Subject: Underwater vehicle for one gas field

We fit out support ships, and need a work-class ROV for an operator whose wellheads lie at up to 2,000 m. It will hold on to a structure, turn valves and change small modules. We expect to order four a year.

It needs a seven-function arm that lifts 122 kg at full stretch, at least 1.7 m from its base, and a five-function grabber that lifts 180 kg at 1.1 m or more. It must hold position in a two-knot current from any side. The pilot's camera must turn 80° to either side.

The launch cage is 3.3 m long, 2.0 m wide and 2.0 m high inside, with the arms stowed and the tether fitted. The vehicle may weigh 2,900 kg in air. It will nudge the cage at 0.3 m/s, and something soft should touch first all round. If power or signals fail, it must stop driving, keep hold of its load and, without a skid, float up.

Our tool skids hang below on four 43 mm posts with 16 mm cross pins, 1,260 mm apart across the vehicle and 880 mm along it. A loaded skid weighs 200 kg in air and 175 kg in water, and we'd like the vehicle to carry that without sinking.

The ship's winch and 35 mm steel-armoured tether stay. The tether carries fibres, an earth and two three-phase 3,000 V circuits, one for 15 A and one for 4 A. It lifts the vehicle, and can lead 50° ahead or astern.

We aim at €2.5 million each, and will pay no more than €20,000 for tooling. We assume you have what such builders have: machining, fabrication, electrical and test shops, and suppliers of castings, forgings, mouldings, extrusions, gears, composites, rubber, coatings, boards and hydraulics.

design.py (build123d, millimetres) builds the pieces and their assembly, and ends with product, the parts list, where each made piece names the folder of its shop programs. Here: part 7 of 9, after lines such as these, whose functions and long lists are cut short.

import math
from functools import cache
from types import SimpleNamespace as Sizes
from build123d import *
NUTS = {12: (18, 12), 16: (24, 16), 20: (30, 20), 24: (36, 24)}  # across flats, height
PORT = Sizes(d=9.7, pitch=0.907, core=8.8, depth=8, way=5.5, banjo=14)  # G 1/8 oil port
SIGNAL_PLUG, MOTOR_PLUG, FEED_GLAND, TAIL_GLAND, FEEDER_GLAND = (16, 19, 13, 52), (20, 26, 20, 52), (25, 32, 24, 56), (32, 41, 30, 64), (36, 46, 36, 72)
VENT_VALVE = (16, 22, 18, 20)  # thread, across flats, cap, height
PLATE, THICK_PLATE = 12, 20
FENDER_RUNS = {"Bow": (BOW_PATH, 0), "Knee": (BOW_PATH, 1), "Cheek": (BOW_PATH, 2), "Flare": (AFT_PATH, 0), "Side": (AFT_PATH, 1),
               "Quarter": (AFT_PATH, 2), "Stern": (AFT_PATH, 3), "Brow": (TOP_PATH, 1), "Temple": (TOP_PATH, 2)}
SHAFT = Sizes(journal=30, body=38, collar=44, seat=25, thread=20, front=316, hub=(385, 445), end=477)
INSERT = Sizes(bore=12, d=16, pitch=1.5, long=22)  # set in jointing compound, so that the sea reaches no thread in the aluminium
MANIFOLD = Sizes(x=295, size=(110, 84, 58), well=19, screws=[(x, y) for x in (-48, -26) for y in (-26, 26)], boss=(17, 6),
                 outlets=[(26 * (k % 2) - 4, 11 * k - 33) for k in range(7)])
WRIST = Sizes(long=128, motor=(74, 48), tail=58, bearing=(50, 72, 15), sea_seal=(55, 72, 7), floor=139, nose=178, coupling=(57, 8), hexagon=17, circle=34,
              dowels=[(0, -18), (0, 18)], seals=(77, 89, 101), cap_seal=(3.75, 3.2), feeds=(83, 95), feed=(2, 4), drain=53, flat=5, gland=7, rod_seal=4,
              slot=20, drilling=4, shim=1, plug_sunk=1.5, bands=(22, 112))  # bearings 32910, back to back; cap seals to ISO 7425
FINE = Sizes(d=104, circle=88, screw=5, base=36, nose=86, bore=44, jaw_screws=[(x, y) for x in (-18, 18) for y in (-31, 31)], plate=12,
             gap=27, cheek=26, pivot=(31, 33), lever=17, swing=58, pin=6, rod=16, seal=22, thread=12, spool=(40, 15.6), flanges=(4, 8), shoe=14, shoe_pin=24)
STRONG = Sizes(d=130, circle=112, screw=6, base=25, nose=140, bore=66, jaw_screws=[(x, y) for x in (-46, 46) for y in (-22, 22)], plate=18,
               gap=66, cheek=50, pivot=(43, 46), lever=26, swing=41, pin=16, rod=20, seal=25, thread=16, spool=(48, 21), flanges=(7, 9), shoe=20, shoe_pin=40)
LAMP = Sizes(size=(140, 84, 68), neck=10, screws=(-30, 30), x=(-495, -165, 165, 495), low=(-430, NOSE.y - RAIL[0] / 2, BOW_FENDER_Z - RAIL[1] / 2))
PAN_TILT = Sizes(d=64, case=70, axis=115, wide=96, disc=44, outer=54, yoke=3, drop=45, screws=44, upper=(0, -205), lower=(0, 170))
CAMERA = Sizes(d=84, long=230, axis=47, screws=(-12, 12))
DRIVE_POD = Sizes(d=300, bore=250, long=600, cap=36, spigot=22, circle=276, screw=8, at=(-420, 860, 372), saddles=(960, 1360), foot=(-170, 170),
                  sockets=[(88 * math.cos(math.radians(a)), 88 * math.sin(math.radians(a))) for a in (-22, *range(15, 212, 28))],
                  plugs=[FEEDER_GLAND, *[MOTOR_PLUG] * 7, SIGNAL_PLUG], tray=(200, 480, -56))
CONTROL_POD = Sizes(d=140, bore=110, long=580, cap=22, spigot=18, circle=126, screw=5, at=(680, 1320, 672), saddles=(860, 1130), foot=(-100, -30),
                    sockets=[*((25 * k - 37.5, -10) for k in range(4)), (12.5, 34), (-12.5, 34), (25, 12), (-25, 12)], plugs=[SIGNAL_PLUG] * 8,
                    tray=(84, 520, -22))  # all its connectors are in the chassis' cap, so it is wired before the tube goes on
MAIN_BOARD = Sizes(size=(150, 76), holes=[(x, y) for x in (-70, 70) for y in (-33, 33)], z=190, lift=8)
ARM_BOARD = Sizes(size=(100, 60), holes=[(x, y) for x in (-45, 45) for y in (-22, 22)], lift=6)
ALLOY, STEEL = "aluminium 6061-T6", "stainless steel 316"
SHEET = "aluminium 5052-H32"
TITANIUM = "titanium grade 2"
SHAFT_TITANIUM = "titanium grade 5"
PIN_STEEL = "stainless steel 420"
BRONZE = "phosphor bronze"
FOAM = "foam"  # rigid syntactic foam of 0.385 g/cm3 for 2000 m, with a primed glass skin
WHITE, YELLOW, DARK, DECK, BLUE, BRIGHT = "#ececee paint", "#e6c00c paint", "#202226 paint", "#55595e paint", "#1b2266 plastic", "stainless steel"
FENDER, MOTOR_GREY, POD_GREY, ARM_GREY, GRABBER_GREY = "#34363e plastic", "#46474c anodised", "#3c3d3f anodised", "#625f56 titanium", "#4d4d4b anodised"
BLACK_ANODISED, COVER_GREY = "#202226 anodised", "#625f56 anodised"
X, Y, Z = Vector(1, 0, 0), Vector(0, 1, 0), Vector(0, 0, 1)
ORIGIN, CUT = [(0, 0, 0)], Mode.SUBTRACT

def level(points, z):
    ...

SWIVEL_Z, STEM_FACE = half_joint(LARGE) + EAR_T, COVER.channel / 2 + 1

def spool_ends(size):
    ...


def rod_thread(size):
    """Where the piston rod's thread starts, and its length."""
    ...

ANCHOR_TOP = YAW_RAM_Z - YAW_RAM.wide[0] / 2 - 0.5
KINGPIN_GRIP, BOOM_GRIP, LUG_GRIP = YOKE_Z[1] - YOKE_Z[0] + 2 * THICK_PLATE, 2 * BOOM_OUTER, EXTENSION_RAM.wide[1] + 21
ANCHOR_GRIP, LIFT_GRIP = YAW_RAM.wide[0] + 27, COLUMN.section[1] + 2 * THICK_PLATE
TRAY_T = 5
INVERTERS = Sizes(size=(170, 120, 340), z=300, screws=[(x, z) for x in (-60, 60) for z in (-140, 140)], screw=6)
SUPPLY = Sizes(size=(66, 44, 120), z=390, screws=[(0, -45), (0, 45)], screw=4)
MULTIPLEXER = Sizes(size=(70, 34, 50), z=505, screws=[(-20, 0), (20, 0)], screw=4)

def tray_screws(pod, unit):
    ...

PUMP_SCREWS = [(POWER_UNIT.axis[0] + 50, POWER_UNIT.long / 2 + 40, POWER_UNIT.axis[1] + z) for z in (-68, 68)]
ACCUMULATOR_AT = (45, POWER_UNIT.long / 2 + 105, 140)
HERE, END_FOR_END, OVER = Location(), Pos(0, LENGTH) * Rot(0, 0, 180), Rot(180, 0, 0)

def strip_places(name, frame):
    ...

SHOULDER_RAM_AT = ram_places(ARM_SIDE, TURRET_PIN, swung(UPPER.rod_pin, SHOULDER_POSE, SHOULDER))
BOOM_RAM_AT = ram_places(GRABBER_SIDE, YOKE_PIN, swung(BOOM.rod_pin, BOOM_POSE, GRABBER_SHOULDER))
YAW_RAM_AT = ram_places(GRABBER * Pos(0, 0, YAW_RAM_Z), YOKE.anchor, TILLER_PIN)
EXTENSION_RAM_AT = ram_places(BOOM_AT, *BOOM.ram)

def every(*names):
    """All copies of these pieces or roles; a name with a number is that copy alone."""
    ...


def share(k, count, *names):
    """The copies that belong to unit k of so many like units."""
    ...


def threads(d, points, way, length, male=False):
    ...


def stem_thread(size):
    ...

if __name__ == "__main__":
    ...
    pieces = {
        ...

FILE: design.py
        "Guard rail": {"folder": "guard_rail", "material": SHEET, "finish": "#a9a6a2 paint"},
        "Bow rail": {"folder": "bow_rail", "material": ALLOY, "finish": DARK},
        "Bow fender": {"folder": "bow_fender", "material": "rubber EPDM", "finish": FENDER},
        "Knee rail": {"folder": "knee_rail", "material": ALLOY, "finish": DARK},
        "Knee fender": {"folder": "knee_fender", "material": "rubber EPDM", "finish": FENDER},
        "Knee rail mirrored": {"folder": "knee_rail_mirrored", "material": ALLOY, "finish": DARK},
        "Knee fender mirrored": {"folder": "knee_fender_mirrored", "material": "rubber EPDM", "finish": FENDER},
        "Cheek rail": {"folder": "cheek_rail", "material": ALLOY, "finish": DARK},
        "Cheek fender": {"folder": "cheek_fender", "material": "rubber EPDM", "finish": FENDER},
        "Flare rail": {"folder": "flare_rail", "material": ALLOY, "finish": DARK},
        "Flare fender": {"folder": "flare_fender", "material": "rubber EPDM", "finish": FENDER},
        "Side rail": {"folder": "side_rail", "material": ALLOY, "finish": DARK},
        "Side fender": {"folder": "side_fender", "material": "rubber EPDM", "finish": FENDER},
        "Quarter rail": {"folder": "quarter_rail", "material": ALLOY, "finish": DARK},
        "Quarter fender": {"folder": "quarter_fender", "material": "rubber EPDM", "finish": FENDER},
        "Stern rail": {"folder": "stern_rail", "material": ALLOY, "finish": DARK},
        "Stern fender": {"folder": "stern_fender", "material": "rubber EPDM", "finish": FENDER},
        "Brow rail": {"folder": "brow_rail", "material": ALLOY, "finish": DARK},
        "Brow fender": {"folder": "brow_fender", "material": "rubber EPDM", "finish": FENDER},
        "Temple rail": {"folder": "temple_rail", "material": ALLOY, "finish": DARK},
        "Temple fender": {"folder": "temple_fender", "material": "rubber EPDM", "finish": FENDER},
        "Fender strip": {"folder": "fender_strip", "material": SHEET, "finish": BLACK_ANODISED},
        "Fender tip": {"bought": "moulded end cap for 84 x 46 D fender, EPDM", "material": "rubber EPDM", "finish": FENDER},
        "Fender screw": {"bought": "ISO4762 M10x30", "material": STEEL, "finish": BRIGHT},
        "Lashing plug": {"bought": "ISO4762 M20x25", "material": STEEL, "finish": BRIGHT},
        "Runner": {"folder": "runner", "material": "HDPE", "finish": "#e4e4e0 plastic"},
        "Runner sleeve": {"bought": "headed compression limiter for M8, 15 long, 316", "material": STEEL, "finish": BRIGHT},
        "Runner screw": {"bought": "ISO4762 M8x25", "material": STEEL, "finish": BRIGHT},
        "Bow top foam": {"folder": "bow_top_foam", "material": FOAM, "finish": YELLOW},
        "Aft top foam": {"folder": "aft_top_foam", "material": FOAM, "finish": YELLOW},
        "Chin foam": {"folder": "chin_foam", "material": FOAM, "finish": YELLOW},
        "Fender foam": {"folder": "fender_foam", "material": FOAM, "finish": YELLOW},
        "Bow top foam mirrored": {"folder": "bow_top_foam_mirrored", "material": FOAM, "finish": YELLOW},
        "Aft top foam mirrored": {"folder": "aft_top_foam_mirrored", "material": FOAM, "finish": YELLOW},
        "Chin foam mirrored": {"folder": "chin_foam_mirrored", "material": FOAM, "finish": YELLOW},
        "Fender foam mirrored": {"folder": "fender_foam_mirrored", "material": FOAM, "finish": YELLOW},
        "Panel foam": {"folder": "panel_foam", "material": FOAM, "finish": YELLOW},
        "End foam": {"folder": "end_foam", "material": FOAM, "finish": YELLOW},
        "Keel foam": {"folder": "keel_foam", "material": FOAM, "finish": YELLOW},
        "Keel foam mirrored": {"folder": "keel_foam_mirrored", "material": FOAM, "finish": YELLOW},
        "White foam": {"folder": "white_foam", "material": FOAM, "finish": WHITE},
        "Side panel": {"folder": "side_panel", "material": "acrylic", "finish": BLUE},
        "Flare panel": {"folder": "flare_panel", "material": "acrylic", "finish": BLUE},
        "Cheek panel": {"folder": "cheek_panel", "material": "acrylic", "finish": BLUE},
        "Short tie rod": {"bought": "ROD M20x510", "material": STEEL, "finish": BRIGHT},
        "Long tie rod": {"bought": "ROD M20x745", "material": STEEL, "finish": BRIGHT},
        "Foam washer": {"folder": "foam_washer", "material": STEEL, "finish": BRIGHT},
        "Tie nut": {"bought": "nylon-insert nut DIN 985 M20, A4", "material": STEEL, "finish": BRIGHT, "threads": threads(20, ORIGIN, Z, 20)},
        "Stern foam bolt": {"bought": "ISO4762 M20x180", "material": STEEL, "finish": BRIGHT},
        "Motor housing": {"folder": "motor_housing", "material": ALLOY, "finish": MOTOR_GREY},
        "Motor back cap": {"folder": "motor_back_cap", "material": ALLOY, "finish": MOTOR_GREY},
        "Motor nose": {"folder": "motor_nose", "material": ALLOY, "finish": MOTOR_GREY},
        "Propeller shaft": {"folder": "propeller_shaft", "material": STEEL, "finish": BRIGHT, "threads": threads(20, [(0, 0, SHAFT.end)], -Z, 33, male=True)},
        "Propeller": {"folder": "propeller", "material": "aluminium A356", "finish": DARK},
        "Duct": {"folder": "duct", "material": ALLOY, "finish": "#161a24 paint"},
        "Duct strut": {"folder": "duct_strut", "material": ALLOY, "finish": BLACK_ANODISED},
        "Stator": {"bought": "frameless permanent-magnet motor 160 x 150, 12.5 kW, 80 N m at 1500 rpm, 600 V, for oil",
                   "material": "electrical steel M270-35A", "finish": "copper", "grams": 14500},
        "Rotor": {"bought": "frameless permanent-magnet motor 160 x 150, 12.5 kW, 80 N m at 1500 rpm, 600 V, for oil",
                  "material": "steel C45", "finish": "blackened steel", "grams": 7600},
        "Rotor key": {"bought": "parallel key DIN 6885 A 10 x 8 x 80, A4", "material": STEEL, "finish": BRIGHT},
        "Rotor circlip": {"bought": "shaft circlip DIN 471 38 x 1.75", "material": "spring steel", "finish": "blackened steel"},
        "Propeller key": {"bought": "parallel key DIN 6885 A 8 x 7 x 45, A4", "material": STEEL, "finish": BRIGHT},
        "Shaft bearing inner ring": {"bought": "deep groove ball bearing 6206 C3, 30 x 62 x 16", "material": "bearing steel 100Cr6", "finish": "ground steel",
                                     "grams": 70},
        "Shaft bearing outer ring": {"bought": "deep groove ball bearing 6206 C3, 30 x 62 x 16", "material": "bearing steel 100Cr6", "finish": "ground steel",
                                     "grams": 130},
        "Shaft seal": {"bought": "twin-lip sea seal for a 30 shaft, 47 housing, 7 wide, NBR with 316 spring", "material": "rubber NBR", "finish": "black rubber", "grams": 16},
        "Motor O-ring": {"bought": "O-ring 155.2 x 3, NBR 70", "material": "rubber NBR", "finish": "black rubber"},
        "Motor cap screw": {"bought": "ISO4762 M8x25", "material": STEEL, "finish": BRIGHT},
        "Bleed screw": {"bought": "seal screw M8 x 10 with an O-ring under its head, A4", "material": STEEL, "finish": BRIGHT,
                        "threads": threads(8, ORIGIN, -Z, 10, male=True)},
        "Motor dowel": {"bought": "dowel ISO 2338, 8 m6 x 20, A4", "material": STEEL, "finish": BRIGHT},
        "Hub washer": {"bought": "ISO7089 M24", "material": STEEL, "finish": BRIGHT},
        "Propeller washer": {"bought": "heavy washer DIN 7349 M20, 21 x 40 x 8, A4", "material": STEEL, "finish": BRIGHT},
        "Propeller nut": {"bought": "nylon-insert nut DIN 985 M20, A4", "material": STEEL, "finish": BRIGHT, "threads": threads(20, ORIGIN, Z, 20)},
        "Strut screw": {"bought": "ISO4762 M10x45", "material": STEEL, "finish": BRIGHT},
        "Duct screw": {"bought": "ISO4762 M8x20", "material": STEEL, "finish": BRIGHT},
        "Pedestal bolt": {"bought": "ISO4762 M12x280", "material": STEEL, "finish": BRIGHT},
        "Bracket bolt": {"bought": "ISO4762 M12x35", "material": STEEL, "finish": BRIGHT},
        "Motor connector": {"bought": "wet-mate power connector M20 x 1.5, 4 pins, 600 V 25 A, 600 bar", "material": STEEL,
                            "finish": "black plastic", "grams": 180, "threads": stem_thread(MOTOR_PLUG)},
        "Large vane cap": {"folder": "large_vane_cap", "material": TITANIUM, "finish": ARM_GREY},
        "Large vane shaft": {"folder": "large_vane_shaft", "material": SHAFT_TITANIUM, "finish": "titanium"},
        "Large vane seal": {"folder": "large_vane_seal", "material": "rubber NBR", "finish": "black rubber"},
        "Large dam": {"folder": "large_dam", "material": TITANIUM, "finish": "titanium"},
        "Large dam seal": {"folder": "large_dam_seal", "material": "rubber NBR", "finish": "black rubber"},
        "Large dam dowel": {"bought": "hardened stainless dowel ISO 8734 C1, 10 x 80", "material": PIN_STEEL, "finish": BRIGHT},
        "Large cap O-ring": {"bought": "O-ring 105.2 x 3, NBR 90", "material": "rubber NBR", "finish": "black rubber"},
        "Large shaft seal": {"bought": "seal set 40 x 44: O-ring 39.6 x 2.4, NBR 90, on an uncut PTFE back-up ring", "material": "rubber NBR", "finish": "black rubber"},
        "Large cap screw": {"bought": "ISO4762 M6x16", "material": STEEL, "finish": BRIGHT},
        "Large vane bush": {"bought": "PTFE-lined bronze bush ISO 3547, 40 x 44 x 12", "material": BRONZE, "finish": "bronze"},
        "Large resolver rotor": {"bought": "potted ring resolver 56 x 80 with drive pin", "material": "electrical steel M270-35A", "finish": "copper", "grams": 28},
        "Large resolver stator": {"bought": "potted ring resolver 56 x 80 with drive pin", "material": "electrical steel M270-35A", "finish": "copper", "grams": 42},
        "Large sea seal": {"bought": "rotary lip seal 40 x 47 x 4, rubber-cased NBR", "material": "rubber NBR", "finish": "black rubber"},
        "Large thrust washer": {"folder": "large_thrust_washer", "material": "acetal (POM)", "finish": "black plastic"},
        "Small vane cap": {"folder": "small_vane_cap", "material": TITANIUM, "finish": ARM_GREY},
        "Small vane shaft": {"folder": "small_vane_shaft", "material": SHAFT_TITANIUM, "finish": "titanium"},
        "Small vane seal": {"folder": "small_vane_seal", "material": "rubber NBR", "finish": "black rubber"},
        "Small dam": {"folder": "small_dam", "material": TITANIUM, "finish": "titanium"},
        "Small dam seal": {"folder": "small_dam_seal", "material": "rubber NBR", "finish": "black rubber"},
        "Small dam dowel": {"bought": "hardened stainless dowel ISO 8734 C1, 8 x 70", "material": PIN_STEEL, "finish": BRIGHT},
        "Small cap O-ring": {"bought": "O-ring 85.2 x 3, NBR 90", "material": "rubber NBR", "finish": "black rubber"},
        "Small shaft seal": {"bought": "seal set 35 x 39: O-ring 34.6 x 2.4, NBR 90, on an uncut PTFE back-up ring", "material": "rubber NBR", "finish": "black rubber"},
        "Small cap screw": {"bought": "ISO4762 M5x16", "material": STEEL, "finish": BRIGHT},
        "Small vane bush": {"bought": "PTFE-lined bronze bush ISO 3547, 35 x 39 x 12", "material": BRONZE, "finish": "bronze"},
        "Small resolver rotor": {"bought": "potted ring resolver 51 x 74 with drive pin", "material": "electrical steel M270-35A", "finish": "copper", "grams": 24},
        "Small resolver stator": {"bought": "potted ring resolver 51 x 74 with drive pin", "material": "electrical steel M270-35A", "finish": "copper", "grams": 36},
        "Small sea seal": {"bought": "rotary lip seal 35 x 42 x 4, rubber-cased NBR", "material": "rubber NBR", "finish": "black rubber"},
        "Small thrust washer": {"folder": "small_thrust_washer", "material": "acetal (POM)", "finish": "black plastic"},
        "Azimuth housing": {"folder": "azimuth_housing", "material": TITANIUM, "finish": ARM_GREY},
        "Elbow housing": {"folder": "elbow_housing", "material": TITANIUM, "finish": ARM_GREY},
        "Pitch housing": {"folder": "pitch_housing", "material": TITANIUM, "finish": ARM_GREY},
        "Yaw housing": {"folder": "yaw_housing", "material": TITANIUM, "finish": ARM_GREY},
        "Yaw oil plug": {"bought": "stainless ball expander plug 5 x 5.5, 350 bar", "material": STEEL, "finish": BRIGHT},
        "Arm foot": {"folder": "arm_foot", "material": ALLOY, "finish": COVER_GREY},
        "Arm foot bolt": {"bought": "ISO4762 M12x35", "material": STEEL, "finish": BRIGHT},
        "Riser insert": {"bought": "solid thread insert M12 in M16 x 1.5, 22 long, 316", "material": STEEL, "finish": BRIGHT,
                         "threads": threads(INSERT.bore, ORIGIN, Z, INSERT.long) + [{**threads(INSERT.d, ORIGIN, Z, INSERT.long, male=True)[0], "pitch": INSERT.pitch}]},
        "Riser bolt": {"bought": "ISO4762 M12x70", "material": STEEL, "finish": BRIGHT},
        "Riser dowel": {"bought": "hardened stainless pull dowel ISO 8735 C1, 12 x 24", "material": PIN_STEEL, "finish": BRIGHT},
        "Turret top": {"folder": "turret_top", "material": TITANIUM, "finish": ARM_GREY},
        "Turret bottom": {"folder": "turret_bottom", "material": TITANIUM, "finish": ARM_GREY},
        "Turret cheek": {"folder": "turret_cheek", "material": TITANIUM, "finish": ARM_GREY},
        "Turret screw": {"bought": "ISO7380 M8x30", "material": STEEL, "finish": BRIGHT},
        "Turret pin": {"folder": "turret_pin", "material": PIN_STEEL, "finish": BRIGHT},
        "Shoulder pin": {"folder": "shoulder_pin", "material": PIN_STEEL, "finish": BRIGHT},
        "Upper arm pin": {"folder": "upper_arm_pin", "material": PIN_STEEL, "finish": BRIGHT,
                          "threads": threads(16, [(0, 0, -(2 * SWIVEL_Z))], -Z, NUTS[16][1] + 3, male=True)},
        "Upper arm nut": {"bought": "nylon-insert nut DIN 985 M16, A4", "material": STEEL, "finish": BRIGHT, "threads": threads(16, ORIGIN, Z, 16)},
        "Upper arm port plate": {"folder": "upper_arm_port_plate", "material": TITANIUM, "finish": ARM_GREY},
        "Upper arm starboard plate": {"folder": "upper_arm_starboard_plate", "material": TITANIUM, "finish": ARM_GREY},
        "Back web": {"folder": "back_web", "material": TITANIUM, "finish": ARM_GREY},
        "Belly web": {"folder": "belly_web", "material": TITANIUM, "finish": ARM_GREY},
        "Web screw": {"bought": "ISO4762 M6x20", "material": STEEL, "finish": BRIGHT},
        "Shoulder bush": {"bought": "flanged composite bush 30 x 34 x 16, flange 42", "material": BRONZE, "finish": "bronze", "grams": 30},
        "Shoulder cap": {"folder": "shoulder_cap", "material": TITANIUM, "finish": ARM_GREY},
        "Shoulder cap screw": {"bought": "ISO4762 M4x25", "material": STEEL, "finish": BRIGHT},
        "Shoulder resolver rotor": {"bought": "potted pancake resolver, bore 12", "material": "electrical steel M270-35A", "finish": "copper", "grams": 24},
        "Shoulder resolver stator": {"bought": "potted pancake resolver, bore 12", "material": "electrical steel M270-35A", "finish": "copper", "grams": 46},
        "Forearm": {"folder": "forearm", "material": TITANIUM, "finish": ARM_GREY},
        "Forearm screw": {"bought": "ISO7380 M8x16", "material": STEEL, "finish": BRIGHT},
        "Forearm hatch": {"folder": "forearm_hatch", "material": TITANIUM, "finish": ARM_GREY},
        "Hatch screw": {"bought": "ISO7380 M4x8", "material": STEEL, "finish": BRIGHT},
        "Elbow cover": {"folder": "elbow_cover", "material": ALLOY, "finish": COVER_GREY},
        "Elbow cover screw": {"bought": "ISO4762 M5x20", "material": STEEL, "finish": BRIGHT},
        "Upper arm cover": {"folder": "upper_arm_cover", "material": ALLOY, "finish": COVER_GREY},
        "Upper arm cover screw": {"bought": "ISO4762 M5x12", "material": STEEL, "finish": BRIGHT},
        "Wrist ear": {"folder": "wrist_ear", "material": TITANIUM, "finish": ARM_GREY},
        "Ear screw": {"bought": "ISO4762 M6x16", "material": STEEL, "finish": BRIGHT},
        "Ear dowel": {"bought": "hardened stainless dowel ISO 8734 C1, 10 x 20", "material": PIN_STEEL, "finish": BRIGHT},
        "Ported ear": {"folder": "ported_ear", "material": TITANIUM, "finish": ARM_GREY},
        "Port block": {"folder": "port_block", "material": TITANIUM, "finish": ARM_GREY},
        "Swivel screw": {"bought": "ISO4762 M4x20", "material": STEEL, "finish": BRIGHT},
        "Lane O-ring": {"bought": "O-ring 4 x 1, NBR 90", "material": "rubber NBR", "finish": "black rubber"},
        "Wrist swivel body": {"bought": "seven-passage oil swivel DN 2.5 with eight-way slip ring, face ports, 210 bar", "material": TITANIUM, "finish": ARM_GREY},
        "Pitch swivel stem": {"bought": "seven-passage oil swivel DN 2.5 with eight-way slip ring, face ports, 210 bar", "material": TITANIUM, "finish": ARM_GREY},
        "Yaw swivel stem": {"bought": "seven-passage oil swivel DN 2.5 with eight-way slip ring, face ports, 210 bar", "material": TITANIUM, "finish": ARM_GREY},
        "Yaw feed block": {"folder": "yaw_feed_block", "material": TITANIUM, "finish": ARM_GREY},
        "Pitch cover": {"folder": "pitch_cover", "material": ALLOY, "finish": COVER_GREY},
        "Valve box": {"bought": "oil-filled manifold with two servo valves, lock valves, their driver and a drain way, 24 V, 207 bar", "material": TITANIUM,
                      "finish": "#3c3c3a paint", "grams": 5200},
        "Valve box screw": {"bought": "ISO4762 M6x20", "material": STEEL, "finish": BRIGHT},
        "Forearm manifold": {"bought": "manifold with five miniature servo valves, lock valves and a separate drain way, 207 bar", "material": ALLOY, "finish": "aluminium",
                             "grams": 1500, "threads": threads(6, level(MANIFOLD.screws, 0), -Z, 14) + threads(3, level(ARM_BOARD.holes, -MANIFOLD.size[2]), Z, 7)
                             + threads(PORT.d, level(MANIFOLD.outlets, MANIFOLD.boss[1]), -Z, PORT.depth)},
        "Manifold screw": {"bought": "ISO7380 M6x16", "material": STEEL, "finish": BRIGHT},
        "Elbow tube": {"folder": "elbow_tube", "material": STEEL, "finish": BRIGHT},
        "Pitch tube": {"folder": "pitch_tube", "material": STEEL, "finish": BRIGHT},
        "Tube O-ring": {"bought": "O-ring 7.5 x 1.5, NBR 90", "material": "rubber NBR", "finish": "black rubber"},
        "Swivel body": {"bought": "oil swivel, two passages DN 5 and a drain, with four-way slip ring, 210 bar", "material": STEEL, "finish": BRIGHT, "grams": 290},
        "Swivel stem": {"bought": "oil swivel, two passages DN 5 and a drain, with four-way slip ring, 210 bar", "material": STEEL, "finish": BRIGHT, "grams": 140},
        "Shoulder cylinder barrel": {"bought": "subsea hydraulic cylinder 50/30 x 234, bushed eyes, hollow rod, 207 bar", "material": STEEL,
                                     "finish": "#3a3c3c paint", "grams": 3900},
        "Shoulder cylinder rod": {"bought": "subsea hydraulic cylinder 50/30 x 234, bushed eyes, hollow rod, 207 bar", "material": STEEL, "finish": "chrome",
                                  "grams": 3200},
        "Boom cylinder barrel": {"bought": "subsea hydraulic cylinder 45/25 x 158, wide bushed eyes, 207 bar", "material": STEEL, "finish": "#4d4d4b paint",
                                 "grams": 2100},
        "Boom cylinder rod": {"bought": "subsea hydraulic cylinder 45/25 x 158, wide bushed eyes, 207 bar", "material": STEEL, "finish": "chrome",
                              "grams": 2000},
        "Yaw cylinder barrel": {"bought": "subsea hydraulic cylinder 45/25 x 158, bushed eyes, 207 bar", "material": STEEL, "finish": "#1c4a78 paint",
                                "grams": 2000},
        "Yaw cylinder rod": {"bought": "subsea hydraulic cylinder 45/25 x 158, bushed eyes, 207 bar", "material": STEEL, "finish": "chrome", "grams": 1600},
        "Extension cylinder barrel": {"bought": "subsea hydraulic cylinder 32/20 x 305, bushed eyes, 207 bar", "material": STEEL, "finish": "#3a3c3c paint",
                                      "grams": 2300},
        "Extension cylinder rod": {"bought": "subsea hydraulic cylinder 32/20 x 305, bushed eyes, 207 bar", "material": STEEL, "finish": "chrome",
                                   "grams": 1100},
        "Wrist base": {"folder": "wrist_base", "material": TITANIUM, "finish": ARM_GREY},
        "Wrist housing": {"folder": "wrist_housing", "material": TITANIUM, "finish": ARM_GREY},
        "Spindle": {"folder": "spindle", "material": TITANIUM, "finish": "titanium"},
        "Piston": {"folder": "piston", "material": PIN_STEEL, "finish": BRIGHT,
                   "threads": threads(FINE.thread, [(0, 0, rod_thread(FINE)[0])], Z, rod_thread(FINE)[1], male=True)},
        "Piston O-ring": {"bought": "O-ring 39.2 x 3, NBR 70", "material": "rubber NBR", "finish": "black rubber"},
        "Rod seal": {"bought": "rod seal 16 x 22 x 4, NBR 90", "material": "rubber NBR", "finish": "black rubber"},
        "Spool": {"folder": "spool", "material": PIN_STEEL, "finish": BRIGHT,
                  "threads": threads(FINE.thread, [(0, 0, spool_ends(FINE)[1])], -Z, WRIST.slot + sum(FINE.flanges))},
        "Jaw body": {"folder": "jaw_body", "material": TITANIUM, "finish": ARM_GREY},
        "Wrist screw": {"bought": "ISO4762 M5x25", "material": STEEL, "finish": BRIGHT},
        "Jaw screw": {"bought": "ISO4762 M5x25", "material": STEEL, "finish": BRIGHT},
        "Gland O-ring": {"bought": "O-ring 40.4 x 2.25, NBR 70", "material": "rubber NBR", "finish": "black rubber"},
        "Grabber wrist base": {"folder": "grabber_wrist_base", "material": ALLOY, "finish": GRABBER_GREY},
        "Grabber wrist housing": {"folder": "grabber_wrist_housing", "material": ALLOY, "finish": GRABBER_GREY},
        "Grabber spindle": {"folder": "grabber_spindle", "material": TITANIUM, "finish": "#4d4d4b titanium"},
        "Grabber piston": {"folder": "grabber_piston", "material": PIN_STEEL, "finish": BRIGHT,
                           "threads": threads(STRONG.thread, [(0, 0, rod_thread(STRONG)[0])], Z, rod_thread(STRONG)[1], male=True)},
        "Grabber piston O-ring": {"bought": "O-ring 61.2 x 3, NBR 70", "material": "rubber NBR", "finish": "black rubber"},
        "Grabber rod seal": {"bought": "rod seal 20 x 25 x 4, NBR 90", "material": "rubber NBR", "finish": "black rubber"},
        "Grabber spool": {"folder": "grabber_spool", "material": PIN_STEEL, "finish": BRIGHT,
                          "threads": threads(STRONG.thread, [(0, 0, spool_ends(STRONG)[1])], -Z, WRIST.slot + sum(STRONG.flanges))},
        "Grabber jaw body": {"folder": "grabber_jaw_body", "material": ALLOY, "finish": GRABBER_GREY},
        "Grabber wrist screw": {"bought": "ISO4762 M6x25", "material": STEEL, "finish": BRIGHT},
        "Grabber jaw screw": {"bought": "ISO4762 M6x25", "material": STEEL, "finish": BRIGHT},
        "Grabber gland O-ring": {"bought": "O-ring 62.4 x 2.25, NBR 70", "material": "rubber NBR", "finish": "black rubber"},
        "Roll motor": {"bought": "orbital hydraulic motor 74 x 48, 63 cc, 190 N m at 207 bar, face ports and drain, resolver", "material": STEEL, "finish": "blackened steel",
                       "grams": 1400},
        "Roll motor shaft": {"bought": "orbital hydraulic motor 74 x 48, 63 cc, 190 N m at 207 bar, face ports and drain, resolver", "material": STEEL, "finish": BRIGHT,
                             "grams": 120},
        "Grabber roll motor": {"bought": "orbital hydraulic motor 74 x 48, 63 cc, 190 N m at 207 bar, face ports", "material": STEEL, "finish": "blackened steel",
                               "grams": 1400},
        "Grabber roll motor shaft": {"bought": "orbital hydraulic motor 74 x 48, 63 cc, 190 N m at 207 bar, face ports", "material": STEEL, "finish": BRIGHT,
                                     "grams": 120},
        "Roll motor screw": {"bought": "ISO4762 M6x50", "material": STEEL, "finish": BRIGHT},
        "Port O-ring": {"bought": "O-ring 6.07 x 1.78, NBR 90", "material": "rubber NBR", "finish": "black rubber"},

        "Case O-ring": {"bought": "O-ring 75.92 x 1.78, NBR 70", "material": "rubber NBR", "finish": "black rubber"},
        "Bearing shim": {"folder": "bearing_shim", "material": STEEL, "finish": BRIGHT},
        "Coupling": {"folder": "coupling", "material": PIN_STEEL, "finish": BRIGHT},
        "Coupling screw": {"bought": "ISO4762 M5x12", "material": STEEL, "finish": BRIGHT},
        "Coupling dowel": {"bought": "hardened stainless dowel ISO 8734 C1, 8 x 16", "material": PIN_STEEL, "finish": BRIGHT},
        "Wrist bearing inner ring": {"bought": "taper roller bearing 32910, 50 x 72 x 15", "material": "bearing steel 100Cr6", "finish": "ground steel",
                                     "grams": 110},
        "Wrist bearing outer ring": {"bought": "taper roller bearing 32910, 50 x 72 x 15", "material": "bearing steel 100Cr6", "finish": "ground steel",
                                     "grams": 80},
        "Feed seal": {"bought": "rotary cap seal for a 50 bore, carbon-filled PTFE on an NBR ring, 300 bar", "material": "rubber NBR", "finish": "black rubber"},
        "Wrist sea seal": {"bought": "twin-lip pressure seal 55 x 72 x 7, 5 bar, NBR with 316 spring", "material": "rubber NBR", "finish": "black rubber",
                           "grams": 25},
        "Wrist oil plug": {"bought": "stainless ball expander plug 4 x 4, 350 bar", "material": STEEL, "finish": BRIGHT},
        "Spindle oil plug": {"bought": "stainless ball expander plug 5 x 5.5, 350 bar", "material": STEEL, "finish": BRIGHT},
        "Spindle tail plug": {"bought": "stainless ball expander plug 8 x 8.5, 350 bar", "material": STEEL, "finish": BRIGHT},
        "Jaw crank": {"folder": "jaw_crank", "material": TITANIUM, "finish": ARM_GREY},
        "Jaw shoe": {"folder": "jaw_shoe", "material": BRONZE, "finish": "bronze"},
        "Jaw shoe pin": {"bought": "hardened stainless dowel ISO 8734 C1, 8 x 24", "material": PIN_STEEL, "finish": BRIGHT},
        "Jaw idler": {"folder": "jaw_idler", "material": TITANIUM, "finish": ARM_GREY},
        "Finger": {"folder": "finger", "material": TITANIUM, "finish": ARM_GREY},
        "Jaw pivot pin": {"bought": "hardened stainless dowel ISO 8734 C1, 6 x 50", "material": PIN_STEEL, "finish": BRIGHT},
        "Finger pin": {"bought": "hardened stainless dowel ISO 8734 C1, 6 x 40", "material": PIN_STEEL, "finish": BRIGHT},
        "Claw": {"folder": "claw", "material": TITANIUM, "finish": "#8c8880 titanium"},
        "Claw spacer": {"folder": "claw_spacer", "material": TITANIUM, "finish": "#8c8880 titanium"},
        "Claw shoe": {"folder": "claw_shoe", "material": BRONZE, "finish": "bronze"},
        "Claw shoe pin": {"bought": "hardened stainless dowel ISO 8734 C1, 8 x 40", "material": PIN_STEEL, "finish": BRIGHT},
        "Claw pin": {"folder": "claw_pin", "material": PIN_STEEL, "finish": BRIGHT},
        "Grabber foot": {"folder": "grabber_foot", "material": ALLOY, "finish": GRABBER_GREY},
        "Grabber horn": {"folder": "grabber_horn", "material": ALLOY, "finish": GRABBER_GREY},
        "Anchor post": {"folder": "anchor_post", "material": ALLOY, "finish": GRABBER_GREY, "threads": threads(16, [(0, 0, ANCHOR_TOP - 20)], -Z, 30)},
        "Grabber foot bolt": {"bought": "ISO4762 M12x30", "material": STEEL, "finish": BRIGHT},
        "Yoke plate": {"folder": "yoke_plate", "material": ALLOY, "finish": GRABBER_GREY},
        "Yoke cheek": {"folder": "yoke_cheek", "material": ALLOY, "finish": GRABBER_GREY},
        "Kingpin bush": {"bought": "flanged composite bush 30 x 34 x 16, flange 42", "material": BRONZE, "finish": "bronze", "grams": 30},
        "Boom bush": {"bought": "flanged composite bush 30 x 34 x 16, flange 42", "material": BRONZE, "finish": "bronze", "grams": 30},
        "Boom plate": {"folder": "boom_plate", "material": ALLOY, "finish": GRABBER_GREY},
        "Boom plate mirrored": {"folder": "boom_plate_mirrored", "material": ALLOY, "finish": GRABBER_GREY},
        "Boom web": {"folder": "boom_web", "material": ALLOY, "finish": GRABBER_GREY},
        "Boom tie": {"folder": "boom_tie", "material": ALLOY, "finish": GRABBER_GREY},
        "Boom screw": {"bought": "ISO4762 M6x20", "material": STEEL, "finish": BRIGHT},
        "Boom guide": {"folder": "boom_guide", "material": ALLOY, "finish": GRABBER_GREY},
        "Guide liner": {"folder": "guide_liner", "material": "acetal (POM)", "finish": "black plastic"},
        "Guide screw": {"bought": "ISO7380 M8x30", "material": STEEL, "finish": BRIGHT},
        "Inner boom": {"folder": "inner_boom", "material": ALLOY, "finish": BLACK_ANODISED},
        "Ram lug": {"folder": "ram_lug", "material": ALLOY, "finish": GRABBER_GREY},
        "Yoke pin": {"folder": "yoke_pin", "material": PIN_STEEL, "finish": BRIGHT},
        "Kingpin": {"folder": "kingpin", "material": PIN_STEEL, "finish": BRIGHT,
                    "threads": threads(20, [(0, 0, -(KINGPIN_GRIP))], -Z, NUTS[20][1] + 3, male=True)},
        "Kingpin nut": {"bought": "nylon-insert nut DIN 985 M20, A4", "material": STEEL, "finish": BRIGHT, "threads": threads(20, ORIGIN, Z, 20)},
        "Tiller pin": {"folder": "tiller_pin", "material": PIN_STEEL, "finish": BRIGHT,
                       "threads": threads(16, [(0, 0, -(KINGPIN_GRIP))], -Z, NUTS[16][1] + 3, male=True)},
        "Tiller pin nut": {"bought": "nylon-insert nut DIN 985 M16, A4", "material": STEEL, "finish": BRIGHT, "threads": threads(16, ORIGIN, Z, 16)},
        "Boom pivot pin": {"folder": "boom_pivot_pin", "material": PIN_STEEL, "finish": BRIGHT,
                           "threads": threads(20, [(0, 0, -(BOOM_GRIP))], -Z, NUTS[20][1] + 3, male=True)},
        "Boom pivot pin nut": {"bought": "nylon-insert nut DIN 985 M20, A4", "material": STEEL, "finish": BRIGHT, "threads": threads(20, ORIGIN, Z, 20)},
        "Boom rod pin": {"folder": "boom_rod_pin", "material": PIN_STEEL, "finish": BRIGHT,
                         "threads": threads(16, [(0, 0, -(BOOM_GRIP))], -Z, NUTS[16][1] + 3, male=True)},
        "Boom rod pin nut": {"bought": "nylon-insert nut DIN 985 M16, A4", "material": STEEL, "finish": BRIGHT, "threads": threads(16, ORIGIN, Z, 16)},
        "Extension base pin": {"folder": "extension_base_pin", "material": PIN_STEEL, "finish": BRIGHT,
                               "threads": threads(12, [(0, 0, -(BOOM_GRIP))], -Z, NUTS[12][1] + 3, male=True)},
        "Extension base pin nut": {"bought": "nylon-insert nut DIN 985 M12, A4", "material": STEEL, "finish": BRIGHT, "threads": threads(12, ORIGIN, Z, 12)},
        "Extension rod pin": {"folder": "extension_rod_pin", "material": PIN_STEEL, "finish": BRIGHT,
                              "threads": threads(12, [(0, 0, -(LUG_GRIP))], -Z, NUTS[12][1] + 3, male=True)},
        "Extension rod pin nut": {"bought": "nylon-insert nut DIN 985 M12, A4", "material": STEEL, "finish": BRIGHT, "threads": threads(12, ORIGIN, Z, 12)},
        "Lift pin": {"folder": "lift_pin", "material": PIN_STEEL, "finish": BRIGHT,
                     "threads": threads(24, [(0, 0, -(LIFT_GRIP))], -Z, NUTS[24][1] + 3, male=True)},
        "Lift pin nut": {"bought": "nylon-insert nut DIN 985 M24, A4", "material": STEEL, "finish": BRIGHT, "threads": threads(24, ORIGIN, Z, 24)},
        "Anchor pin": {"folder": "anchor_pin", "material": PIN_STEEL, "finish": BRIGHT,
                       "threads": threads(16, [(0, 0, -(ANCHOR_GRIP))], -Z, NUTS[16][1] + 3, male=True)},
        "Drive pod tube": {"folder": "drive_pod_tube", "material": ALLOY, "finish": POD_GREY},
        "Drive pod cap": {"folder": "drive_pod_cap", "material": ALLOY, "finish": POD_GREY},
        "Drive pod blank": {"folder": "drive_pod_blank", "material": ALLOY, "finish": POD_GREY},
        "Drive pod tray": {"folder": "drive_pod_tray", "material": SHEET, "finish": POD_GREY},
        "Drive pod saddle": {"folder": "drive_pod_saddle", "material": ALLOY, "finish": DARK},
        "Drive pod clamp": {"folder": "drive_pod_clamp", "material": ALLOY, "finish": BLACK_ANODISED},
        "Drive pod clamp screw": {"bought": "ISO4762 M8x30", "material": STEEL, "finish": BRIGHT},
        "Drive pod O-ring": {"bought": "O-ring 245.2 x 3, NBR 70", "material": "rubber NBR", "finish": "black rubber"},
        "Drive pod screw": {"bought": "ISO4762 M8x40", "material": STEEL, "finish": BRIGHT},
        "Drive pod connector": {"bought": "wet-mate power connector M20 x 1.5, 4 pins, 600 V 25 A, 600 bar", "material": STEEL,
                                "finish": "black plastic", "grams": 180, "threads": stem_thread(MOTOR_PLUG)},
        "Feeder penetrator": {"bought": "moulded power penetrator M36 x 1.5, 4 x 35 mm2, 1 kV 125 A, 300 bar", "material": STEEL,
                              "finish": "black plastic", "grams": 650, "threads": stem_thread(FEEDER_GLAND)},
        "Drive control connector": {"bought": "wet-mate signal connector M16 x 1.5, 6 pins, 300 V 5 A, 100 Mbit/s, 600 bar", "material": STEEL,
                                    "finish": "black plastic", "grams": 80, "threads": stem_thread(SIGNAL_PLUG)},
        "Control pod tube": {"folder": "control_pod_tube", "material": ALLOY, "finish": POD_GREY},
        "Control pod cap": {"folder": "control_pod_cap", "material": ALLOY, "finish": POD_GREY},
        "Control pod blank": {"folder": "control_pod_blank", "material": ALLOY, "finish": POD_GREY},
        "Control pod tray": {"folder": "control_pod_tray", "material": SHEET, "finish": POD_GREY},
        "Control pod saddle": {"folder": "control_pod_saddle", "material": ALLOY, "finish": DARK},
        "Control pod clamp": {"folder": "control_pod_clamp", "material": ALLOY, "finish": BLACK_ANODISED},
        "Control pod clamp screw": {"bought": "ISO4762 M8x30", "material": STEEL, "finish": BRIGHT},
        "Control pod O-ring": {"bought": "O-ring 105.2 x 3, NBR 70", "material": "rubber NBR", "finish": "black rubber"},
        "Control pod screw": {"bought": "ISO4762 M5x25", "material": STEEL, "finish": BRIGHT},
        "Control pod connector": {"bought": "wet-mate signal connector M16 x 1.5, 6 pins, 300 V 5 A, 100 Mbit/s, 600 bar", "material": STEEL,
                                  "finish": "black plastic", "grams": 80, "threads": stem_thread(SIGNAL_PLUG)},
        "Fibre connector": {"bought": "dry-mate optical connector M16 x 1.5, single mode, 600 bar", "material": STEEL,
                            "finish": "black plastic", "grams": 80, "threads": stem_thread(SIGNAL_PLUG)},
        "Lamp connector": {"bought": "wet-mate power connector M16 x 1.5, 2 pins, 300 V 20 A, 600 bar", "material": STEEL,
                           "finish": "black plastic", "grams": 80, "threads": stem_thread(SIGNAL_PLUG)},
        "Mains connector": {"bought": "wet-mate power connector M16 x 1.5, 3 pins, 600 V 10 A, 600 bar", "material": STEEL,
                            "finish": "black plastic", "grams": 80, "threads": stem_thread(SIGNAL_PLUG)},
        "Pod vent valve": {"bought": "subsea relief valve with capped vacuum test port M16 x 1.5, opens at 0.7 bar inside, 600 bar outside", "material": STEEL,
                           "finish": BRIGHT, "threads": stem_thread(VENT_VALVE)},
        "Drive pod bridge": {"folder": "drive_pod_bridge", "material": ALLOY, "finish": POD_GREY},
        "Control pod bridge": {"folder": "control_pod_bridge", "material": ALLOY, "finish": POD_GREY},
        "Inverter stack": {"bought": "seven-channel sensorless inverter, 600 V, 7 x 16 A, 25 A peak, RS-485", "material": ALLOY, "finish": "aluminium",
                           "grams": 9000, "threads": threads(6, [Vector(p) + Y * TRAY_T for p in tray_screws(DRIVE_POD, INVERTERS)], Y, 14)},
        "Inverter stack screw": {"bought": "ISO4762 M6x16", "material": STEEL, "finish": BRIGHT},
        "Power supply": {"bought": "power supply 230 V to 24 V 600 W, conduction cooled", "material": ALLOY, "finish": "aluminium", "grams": 650,
                         "threads": threads(4, [Vector(p) + Y * TRAY_T for p in tray_screws(CONTROL_POD, SUPPLY)], Y, 14)},
        "Power supply screw": {"bought": "ISO4762 M4x12", "material": STEEL, "finish": BRIGHT},
        "Multiplexer": {"bought": "fibre multiplexer, video, Ethernet and serial, 24 V 8 W", "material": ALLOY, "finish": "aluminium", "grams": 120,
                        "threads": threads(4, [Vector(p) + Y * TRAY_T for p in tray_screws(CONTROL_POD, MULTIPLEXER)], Y, 14)},
        "Multiplexer screw": {"bought": "ISO4762 M4x12", "material": STEEL, "finish": BRIGHT},
        "Main board": {"folder": "main_board", "material": "FR4", "finish": "green plastic"},
        "Main board standoff": {"bought": "hexagon standoff M3 x 8, male and female", "material": STEEL, "finish": BRIGHT,
                                "threads": threads(3, ORIGIN, -Z, 5, male=True) + threads(3, [(0, 0, MAIN_BOARD.lift)], -Z, 5)},
        "Main board screw": {"bought": "ISO4762 M3x6", "material": STEEL, "finish": BRIGHT},
        "Arm board": {"folder": "arm_board", "material": "FR4", "finish": "green plastic"},
        "Arm board standoff": {"bought": "hexagon standoff M3 x 6, male and female", "material": STEEL, "finish": BRIGHT,
                               "threads": threads(3, ORIGIN, -Z, 5, male=True) + threads(3, [(0, 0, ARM_BOARD.lift)], -Z, 5)},
        "Arm board screw": {"bought": "ISO4762 M3x6", "material": STEEL, "finish": BRIGHT},
        "Board potting": {"bought": "two-part polyurethane potting rubber for subsea electronics, 150 mL", "material": "rubber", "finish": "black rubber"},
        "Termination box": {"folder": "termination_box", "material": ALLOY, "finish": BLACK_ANODISED},
        "Termination gasket": {"folder": "termination_gasket", "material": "rubber NBR", "finish": "black rubber"},
        "Termination window": {"folder": "termination_window", "material": "acrylic", "finish": "#34372f plastic"},
        "Termination rim": {"folder": "termination_rim", "material": STEEL, "finish": BRIGHT},
        "Window screw": {"bought": "ISO4762 M6x30", "material": STEEL, "finish": BRIGHT},
        "Termination box screw": {"bought": "ISO4762 M8x25", "material": STEEL, "finish": BRIGHT},
        "Terminal rail": {"bought": "terminal block, 7 ways, 3.6 kV 63 A, with fibre splice tray", "material": "PA6-GF30 V0", "finish": "grey plastic",
                          "grams": 600},
        "Terminal rail screw": {"bought": "ISO4762 M5x16", "material": STEEL, "finish": BRIGHT},
        "Tail gland": {"bought": "potted subsea gland M32 x 1.5 for the umbilical's 3.6 kV cores and fibre tube", "material": STEEL,
                       "finish": "black plastic", "grams": 480, "threads": stem_thread(TAIL_GLAND)},
        "Feed gland": {"bought": "potted subsea gland M25 x 1.5 for 3.6 kV cable of 18 mm", "material": STEEL,
                       "finish": "black plastic", "grams": 280, "threads": stem_thread(FEED_GLAND)},
        "Box bleed screw": {"bought": "seal screw M8 x 10 with an O-ring under its head, A4", "material": STEEL, "finish": BRIGHT,
                            "threads": threads(8, ORIGIN, -Z, 10, male=True)},
        "Earth washer": {"bought": "spring washer DIN 127 B M6, A4", "material": STEEL, "finish": BRIGHT},
        "Earth screw": {"bought": "ISO4762 M6x12", "material": STEEL, "finish": BRIGHT},
        "Tether socket": {"folder": "tether_socket", "material": STEEL, "finish": BRIGHT},
        "Tether cone": {"bought": "potted end of the umbilical, with its tail", "material": "resin", "finish": "#e6c00c plastic"},
        "Bend stiffener": {"bought": "moulded polyurethane bend stiffener for the umbilical", "material": "TPE", "finish": "#e6c00c plastic"},
        "Transformer": {"bought": "oil-filled subsea transformer 3000 V to 600 V and 230 V, 80 kVA, earthed secondaries fused at 80 A and 4 A",
                        "material": STEEL, "finish": DARK, "grams": 220000},
        "Pump motor": {"bought": "oil-filled subsea induction motor 15 kW, 3000 V", "material": ALLOY, "finish": "#23283a paint", "grams": 66000,
                       "threads": threads(12, [Vector(p) - 40 * Y for p in PUMP_SCREWS], -Y, 24)},
        "Pump": {"bought": "axial piston pump, 38 L/min at 207 bar, with relief valve", "material": "ductile iron", "finish": "#b8921c paint", "grams": 26000,
                 "threads": threads(20, [ACCUMULATOR_AT], -X, 16)},
        "Pump accumulator": {"bought": "diaphragm accumulator 0.3 L, 250 bar, M20", "material": STEEL, "finish": "#1c2a26 paint", "grams": 3000,
                             "threads": threads(20, ORIGIN, -Z, 14, male=True)},
        "Pump motor rotor": {"bought": "oil-filled subsea induction motor 15 kW, 3000 V", "material": STEEL, "finish": BRIGHT, "grams": 32000},
        "Pump rotor": {"bought": "axial piston pump, 38 L/min at 207 bar, with relief valve", "material": STEEL, "finish": BRIGHT, "grams": 900},
        "Pump screw": {"bought": "ISO4762 M12x60", "material": STEEL, "finish": BRIGHT},
        "Banjo": {"bought": "banjo fitting G 1/8 for 6 mm hose, 316, with its bonded seals", "material": STEEL, "finish": BRIGHT,
                  "threads": threads(PORT.d, ORIGIN, -Z, PORT.depth - 1, male=True)},
        "Outlet banjo": {"bought": "banjo fitting G 1/8 for 6 mm hose, 316, with its bonded seals", "material": STEEL, "finish": BRIGHT,
                         "threads": threads(PORT.d, ORIGIN, -Z, PORT.depth - 1, male=True)},
        "Nipple": {"bought": "straight fitting G 1/8, 316", "material": STEEL, "finish": BRIGHT,
                   "threads": threads(PORT.d, ORIGIN, -Z, PORT.depth - 1, male=True)},
        "Hose clamp": {"bought": "twin hose clamp DIN 3015, 2 x 6", "material": "PP", "finish": "black plastic"},
        "Hose clamp screw": {"bought": "ISO4762 M6x35", "material": STEEL, "finish": BRIGHT},
        "Bow box": {"bought": "oil-filled sensor node, 24 V: 8-port Ethernet switch, five 60 W lamp dimmers, 14 fused glands", "material": ALLOY,
                    "finish": DARK, "grams": 2600},
        "Bow box screw": {"bought": "ISO4762 M6x16", "material": STEEL, "finish": BRIGHT},
        "Valve pack": {"bought": "oil-filled valve pack, 8 proportional valves with lock and relief valves, drain gallery, 24 V, RS-485", "material": ALLOY, "finish": DARK,
                       "grams": 34000},
        "Reservoir": {"bought": "spring-loaded oil reservoir 16 L with level sensor", "material": ALLOY, "finish": DARK, "grams": 38000},
        "Blue compensator": {"bought": "rolling-diaphragm compensator 4 L, 0.2 bar", "material": ALLOY, "finish": "#1f5c94 paint", "grams": 12000},
        "Compensator": {"bought": "rolling-diaphragm compensator 4 L, 0.2 bar", "material": ALLOY, "finish": DARK, "grams": 12000},
        "Deck bolt": {"bought": "ISO4017 M10x20", "material": STEEL, "finish": BRIGHT},
        "Oil filter": {"bought": "water-absorbing pressure filter, 60 L/min, 250 bar", "material": STEEL, "finish": BRIGHT, "grams": 6500,
                       "threads": threads(8, [(-60, 0, 0), (95, 0, 0)], -Y, 16)},
        "Filter screw": {"bought": "ISO4762 M8x25", "material": STEEL, "finish": BRIGHT},
        "Gauge": {"bought": "subsea pressure gauge 100 mm, 250 bar, back entry M20", "material": STEEL, "finish": DARK, "grams": 900,
                  "threads": threads(20, ORIGIN, -Z, PLATE, male=True)},
        "Gauge dial": {"bought": "subsea pressure gauge 100 mm, 250 bar, back entry M20", "material": "acrylic", "finish": "white plastic", "grams": 15},
        "Lamp": {"bought": "subsea LED lamp 24 V 60 W", "material": ALLOY, "finish": DARK, "grams": 1300,
                 "threads": threads(6, [(x, 0, 0) for x in LAMP.screws], -Z, 14)},
        "Lamp lens": {"bought": "subsea LED lamp 24 V 60 W", "material": "glass", "finish": "#b9bcb8 plastic", "grams": 200},
        "Lamp screw": {"bought": "ISO4762 M6x70", "material": STEEL, "finish": BRIGHT},
        "Flood lamp": {"bought": "subsea LED flood lamp 24 V 60 W", "material": ALLOY, "finish": "#77756f paint", "grams": 1500},
        "Flood lamp screw": {"bought": "ISO4762 M6x50", "material": STEEL, "finish": BRIGHT},
        "Pan case": {"bought": "oil-filled pan and tilt servo actuator, two worm-geared motors, 24 V, 14 N m", "material": ALLOY, "finish": DARK, "grams": 900},
        "Pan head": {"bought": "oil-filled pan and tilt servo actuator, two worm-geared motors, 24 V, 14 N m", "material": ALLOY, "finish": DARK,
                     "grams": 1100},
        "Tilt shaft": {"bought": "oil-filled pan and tilt servo actuator, two worm-geared motors, 24 V, 14 N m", "material": STEEL, "finish": BRIGHT,
                       "grams": 400, "threads": [t for side in (-1, 1) for t in threads(5, [(side * PAN_TILT.outer, y, 0) for y in (-13, 13)], -side * X, 9)]},
        "Pan screw": {"bought": "ISO4762 M6x16", "material": STEEL, "finish": BRIGHT},
        "Camera yoke": {"folder": "camera_yoke", "material": STEEL, "finish": BRIGHT},
        "Camera yoke screw": {"bought": "ISO4762 M5x10", "material": STEEL, "finish": BRIGHT},
        "Camera screw": {"bought": "ISO4762 M5x10", "material": STEEL, "finish": BRIGHT},
        "Pilot camera": {"bought": "subsea HD zoom camera, 24 V 10 W", "material": TITANIUM, "finish": "chrome", "grams": 2600,
                         "threads": threads(5, [(0, CAMERA.axis, z) for z in CAMERA.screws], -Y, 10)},
        "Tool camera": {"bought": "subsea low-light camera, 24 V 5 W", "material": TITANIUM, "finish": DARK, "grams": 2600,
                        "threads": threads(5, [(0, CAMERA.axis, z) for z in CAMERA.screws], -Y, 10)},
        "Sonar": {"bought": "scanning sonar, 24 V 10 W", "material": ALLOY, "finish": "black plastic", "grams": 1800},
        "Sonar screw": {"bought": "ISO4762 M6x16", "material": STEEL, "finish": BRIGHT},
        "Depth probe": {"bought": "depth, temperature and heading probe, 24 V, M12 stud", "material": TITANIUM, "finish": "black plastic", "grams": 1200,
                        "threads": threads(12, ORIGIN, Z, PLATE, male=True)},
        "Altimeter": {"bought": "acoustic altimeter, 24 V", "material": ALLOY, "finish": "black plastic", "grams": 900},
        "Altimeter screw": {"bought": "ISO4762 M6x16", "material": STEEL, "finish": BRIGHT},
        "Doppler log": {"bought": "Doppler velocity log with motion sensor, 24 V", "material": TITANIUM, "finish": "black plastic", "grams": 9000},
        "Log screw": {"bought": "ISO4762 M10x20", "material": STEEL, "finish": BRIGHT},
        "Trim lead": {"bought": "lead trim weight 300 x 150 x 50, exchanged for payload", "material": "lead", "finish": "grey paint", "grams": 25000},
        "Anode": {"bought": "zinc anode 150 x 60 x 30", "material": "zinc", "finish": "zinc", "grams": 1800},
        "Ingot screw": {"bought": "ISO4762 M10x30", "material": STEEL, "finish": BRIGHT},
    }

    def vane_case(size, k):
        return share(k, 2, *(f"{size} {part}" for part in ("vane cap", "dam", "dam dowel", "dam seal", "cap O-ring", "cap screw", "vane bush", "shaft seal",
                "resolver stator", "sea seal")))

    def vane_rotor(size, k):
        return share(k, 2, *(f"{size} {part}" for part in ("vane shaft", "vane seal", "resolver rotor", "thrust washer")))

    def wrist_case(k):
        return share(k, 2, "Roll motor screw", "Port O-ring", "Case O-ring", "Wrist bearing outer ring", "Wrist sea seal")

    def wrist_rotor(k):
        return share(k, 2, "Coupling", "Coupling screw", "Coupling dowel", "Bearing shim", "Wrist bearing inner ring", "Feed seal", "Spindle oil plug",
                     "Spindle tail plug")

    def wrist_ears(k, name):
        """Both ears of the pitch or the yaw, and the swivel's body on the ported one."""
        return (share(k, 2, "Wrist ear", "Ported ear", "Ear screw", "Ear dowel", "Port block", "Port block screw") + share(k, 3, "Swivel flange screw")
                + every(f"{name} ear O-ring", f"{name} swivel O-ring", f"{name} swivel body"))

    CAMERAS, SIDES = ("pilot camera", "tool camera"), (1, 2)
    SHOES = {"Jaw shoe": ("crank", "jaw piston"), "Claw shoe": ("claw", "claw piston")}
    RAMS = {"Shoulder": ("turret", "upper arm", SHOULDER_RAM_AT), "Yaw": ("frame", "yoke", YAW_RAM_AT), "Boom": ("yoke", "boom", BOOM_RAM_AT),
            "Extension": ("boom", "inner boom", EXTENSION_RAM_AT)}
    STRIPS = iter(every("Fender strip"))
    FENDERS = [(rubber, [next(STRIPS) for _ in strip_places(run, HERE)])
               for run in FENDER_RUNS for rubber in every(f"{run} fender", *["Knee fender mirrored"] * (run == "Knee"))]
    POSTS, DECKS, TOPS = ["Post shell", "Post shell mirrored", "Post back"], ["Fore deck", "Aft deck"], ["Fore top plate", "Aft top plate"]
    DECK_BRACKETS = ["Lift column", "Termination bracket", "Filter panel", "Gauge stand", "Guard rail", "Drive pod saddle", "Control pod saddle"]

    bodies = {
        "frame": ["Side sill-1"],
        "tether socket": every("Tether socket", "Tether cone", "Bend stiffener"),
        **{f"propeller {k + 1}": share(k, 7, "Propeller shaft", "Propeller", "Rotor", "Rotor key", "Rotor circlip", "Propeller key", "Propeller nut",
                                       "Hub washer", "Propeller washer", "Shaft bearing inner ring") for k in range(7)},
        "pump shaft": every("Pump motor rotor", "Pump rotor"),
        "turret": vane_rotor("Large", 0) + every("Turret top", "Turret bottom", "Turret cheek", "Turret screw", "Turret dowel", "Turret pin",
                "Shoulder pin", "Shoulder resolver rotor", "Swivel body-1"),
        "upper arm": vane_rotor("Large", 1) + every("Upper arm port plate", "Upper arm starboard plate", "Back web", "Belly web", "Web screw", "Shoulder bush",
                "Shoulder cap",
                                                    "Shoulder cap screw", "Shoulder resolver stator", "Upper arm pin", "Upper arm nut", "Upper arm cover",
                                                    "Upper arm cover screw",
                                                    "Valve box", "Valve box screw", "Swivel body-2"),
        "forearm": vane_case("Large", 1) + vane_case("Small", 0) + every("Elbow housing", "Pitch housing", "Forearm", "Forearm screw", "Forearm hatch",
                "Hatch screw", "Elbow cover",
                                                                         "Elbow cover screw", "Swivel stem-2", "Forearm manifold", "Manifold screw",
                                                                         "Arm board", "Arm board standoff",
                                                                         "Arm board screw", "Board potting", "Outlet banjo", "Forearm dowel",
                                                                         "Pitch swivel stem", "Pitch cover", "Pitch cover screw",
                                                                         "Elbow tube", "Pitch tube", "Tube O-ring"),
        "knuckle": vane_rotor("Small", 0) + vane_case("Small", 1) + wrist_ears(0, "Pitch") + share(2, 3, "Swivel flange screw") + every("Yaw housing",
                "Yaw oil plug", "Yaw feed block", "Feed block O-ring", "Feed block screw", "Yaw swivel stem"),
        "wrist": vane_rotor("Small", 1) + wrist_ears(1, "Yaw") + wrist_case(0) + every("Wrist base", "Wrist housing", "Wrist screw", "Roll motor",
                "Jaw way O-ring", "Wrist oil plug", "Wrist end plug"),
        "hand": wrist_rotor(0) + every("Roll motor shaft", "Spindle", "Jaw body", "Jaw screw", "Gland O-ring", "Rod seal", "Jaw pivot pin"),
        "jaw piston": every("Piston", "Piston O-ring", "Spool"),
        **{f"crank {k}": share(k - 1, 2, "Jaw crank", "Jaw shoe pin") for k in SIDES},
        **{f"idler {k}": [f"Jaw idler-{k}"] for k in SIDES},
        **{f"{link} shoe {k}": [f"{name}-{k}"] for name, (link, _) in SHOES.items() for k in SIDES},
        **{f"finger {k}": share(k - 1, 2, "Finger", "Finger pin") for k in SIDES},
        "yoke": every("Yoke plate", "Yoke cheek", "Boom bush", "Yoke pin", "Kingpin", "Kingpin nut", "Tiller pin", "Tiller pin nut"),
        "boom": every("Boom plate", "Boom plate mirrored", "Boom web", "Boom tie", "Boom screw", "Boom guide", "Guide liner", "Guide screw", "Boom pivot pin",
                      "Boom pivot pin nut", "Boom rod pin",
                      "Boom rod pin nut", "Extension base pin", "Extension base pin nut") + every("Hose clamp")[6:] + every("Hose clamp screw")[6:],
        "inner boom": wrist_case(1) + every("Inner boom", "Ram lug", "Extension rod pin", "Extension rod pin nut", "Grabber wrist base",
                                            "Grabber wrist housing", "Grabber wrist screw", "Grabber roll motor", "Banjo"),
        "grabber hand": wrist_rotor(1) + every("Grabber spindle", "Grabber jaw body", "Grabber jaw screw", "Grabber gland O-ring",
                                               "Grabber rod seal", "Claw pin", "Grabber roll motor shaft"),
        "claw piston": every("Grabber piston", "Grabber piston O-ring", "Grabber spool"),
        **{f"claw {k}": share(k - 1, 2, "Claw", "Claw spacer", "Claw shoe pin") for k in SIDES},
        **{f"{ram.lower()} {part}": every(f"{ram} cylinder {part}") for ram in RAMS for part in ("barrel", "rod")},
        **{f"{name} head": [f"Pan head-{k + 1}"] for k, name in enumerate(CAMERAS)},
        **{name: share(k, 2, "Tilt shaft", "Camera yoke", "Camera yoke screw", "Camera screw") + every(name.capitalize()) for k, name in enumerate(CAMERAS)},
    }
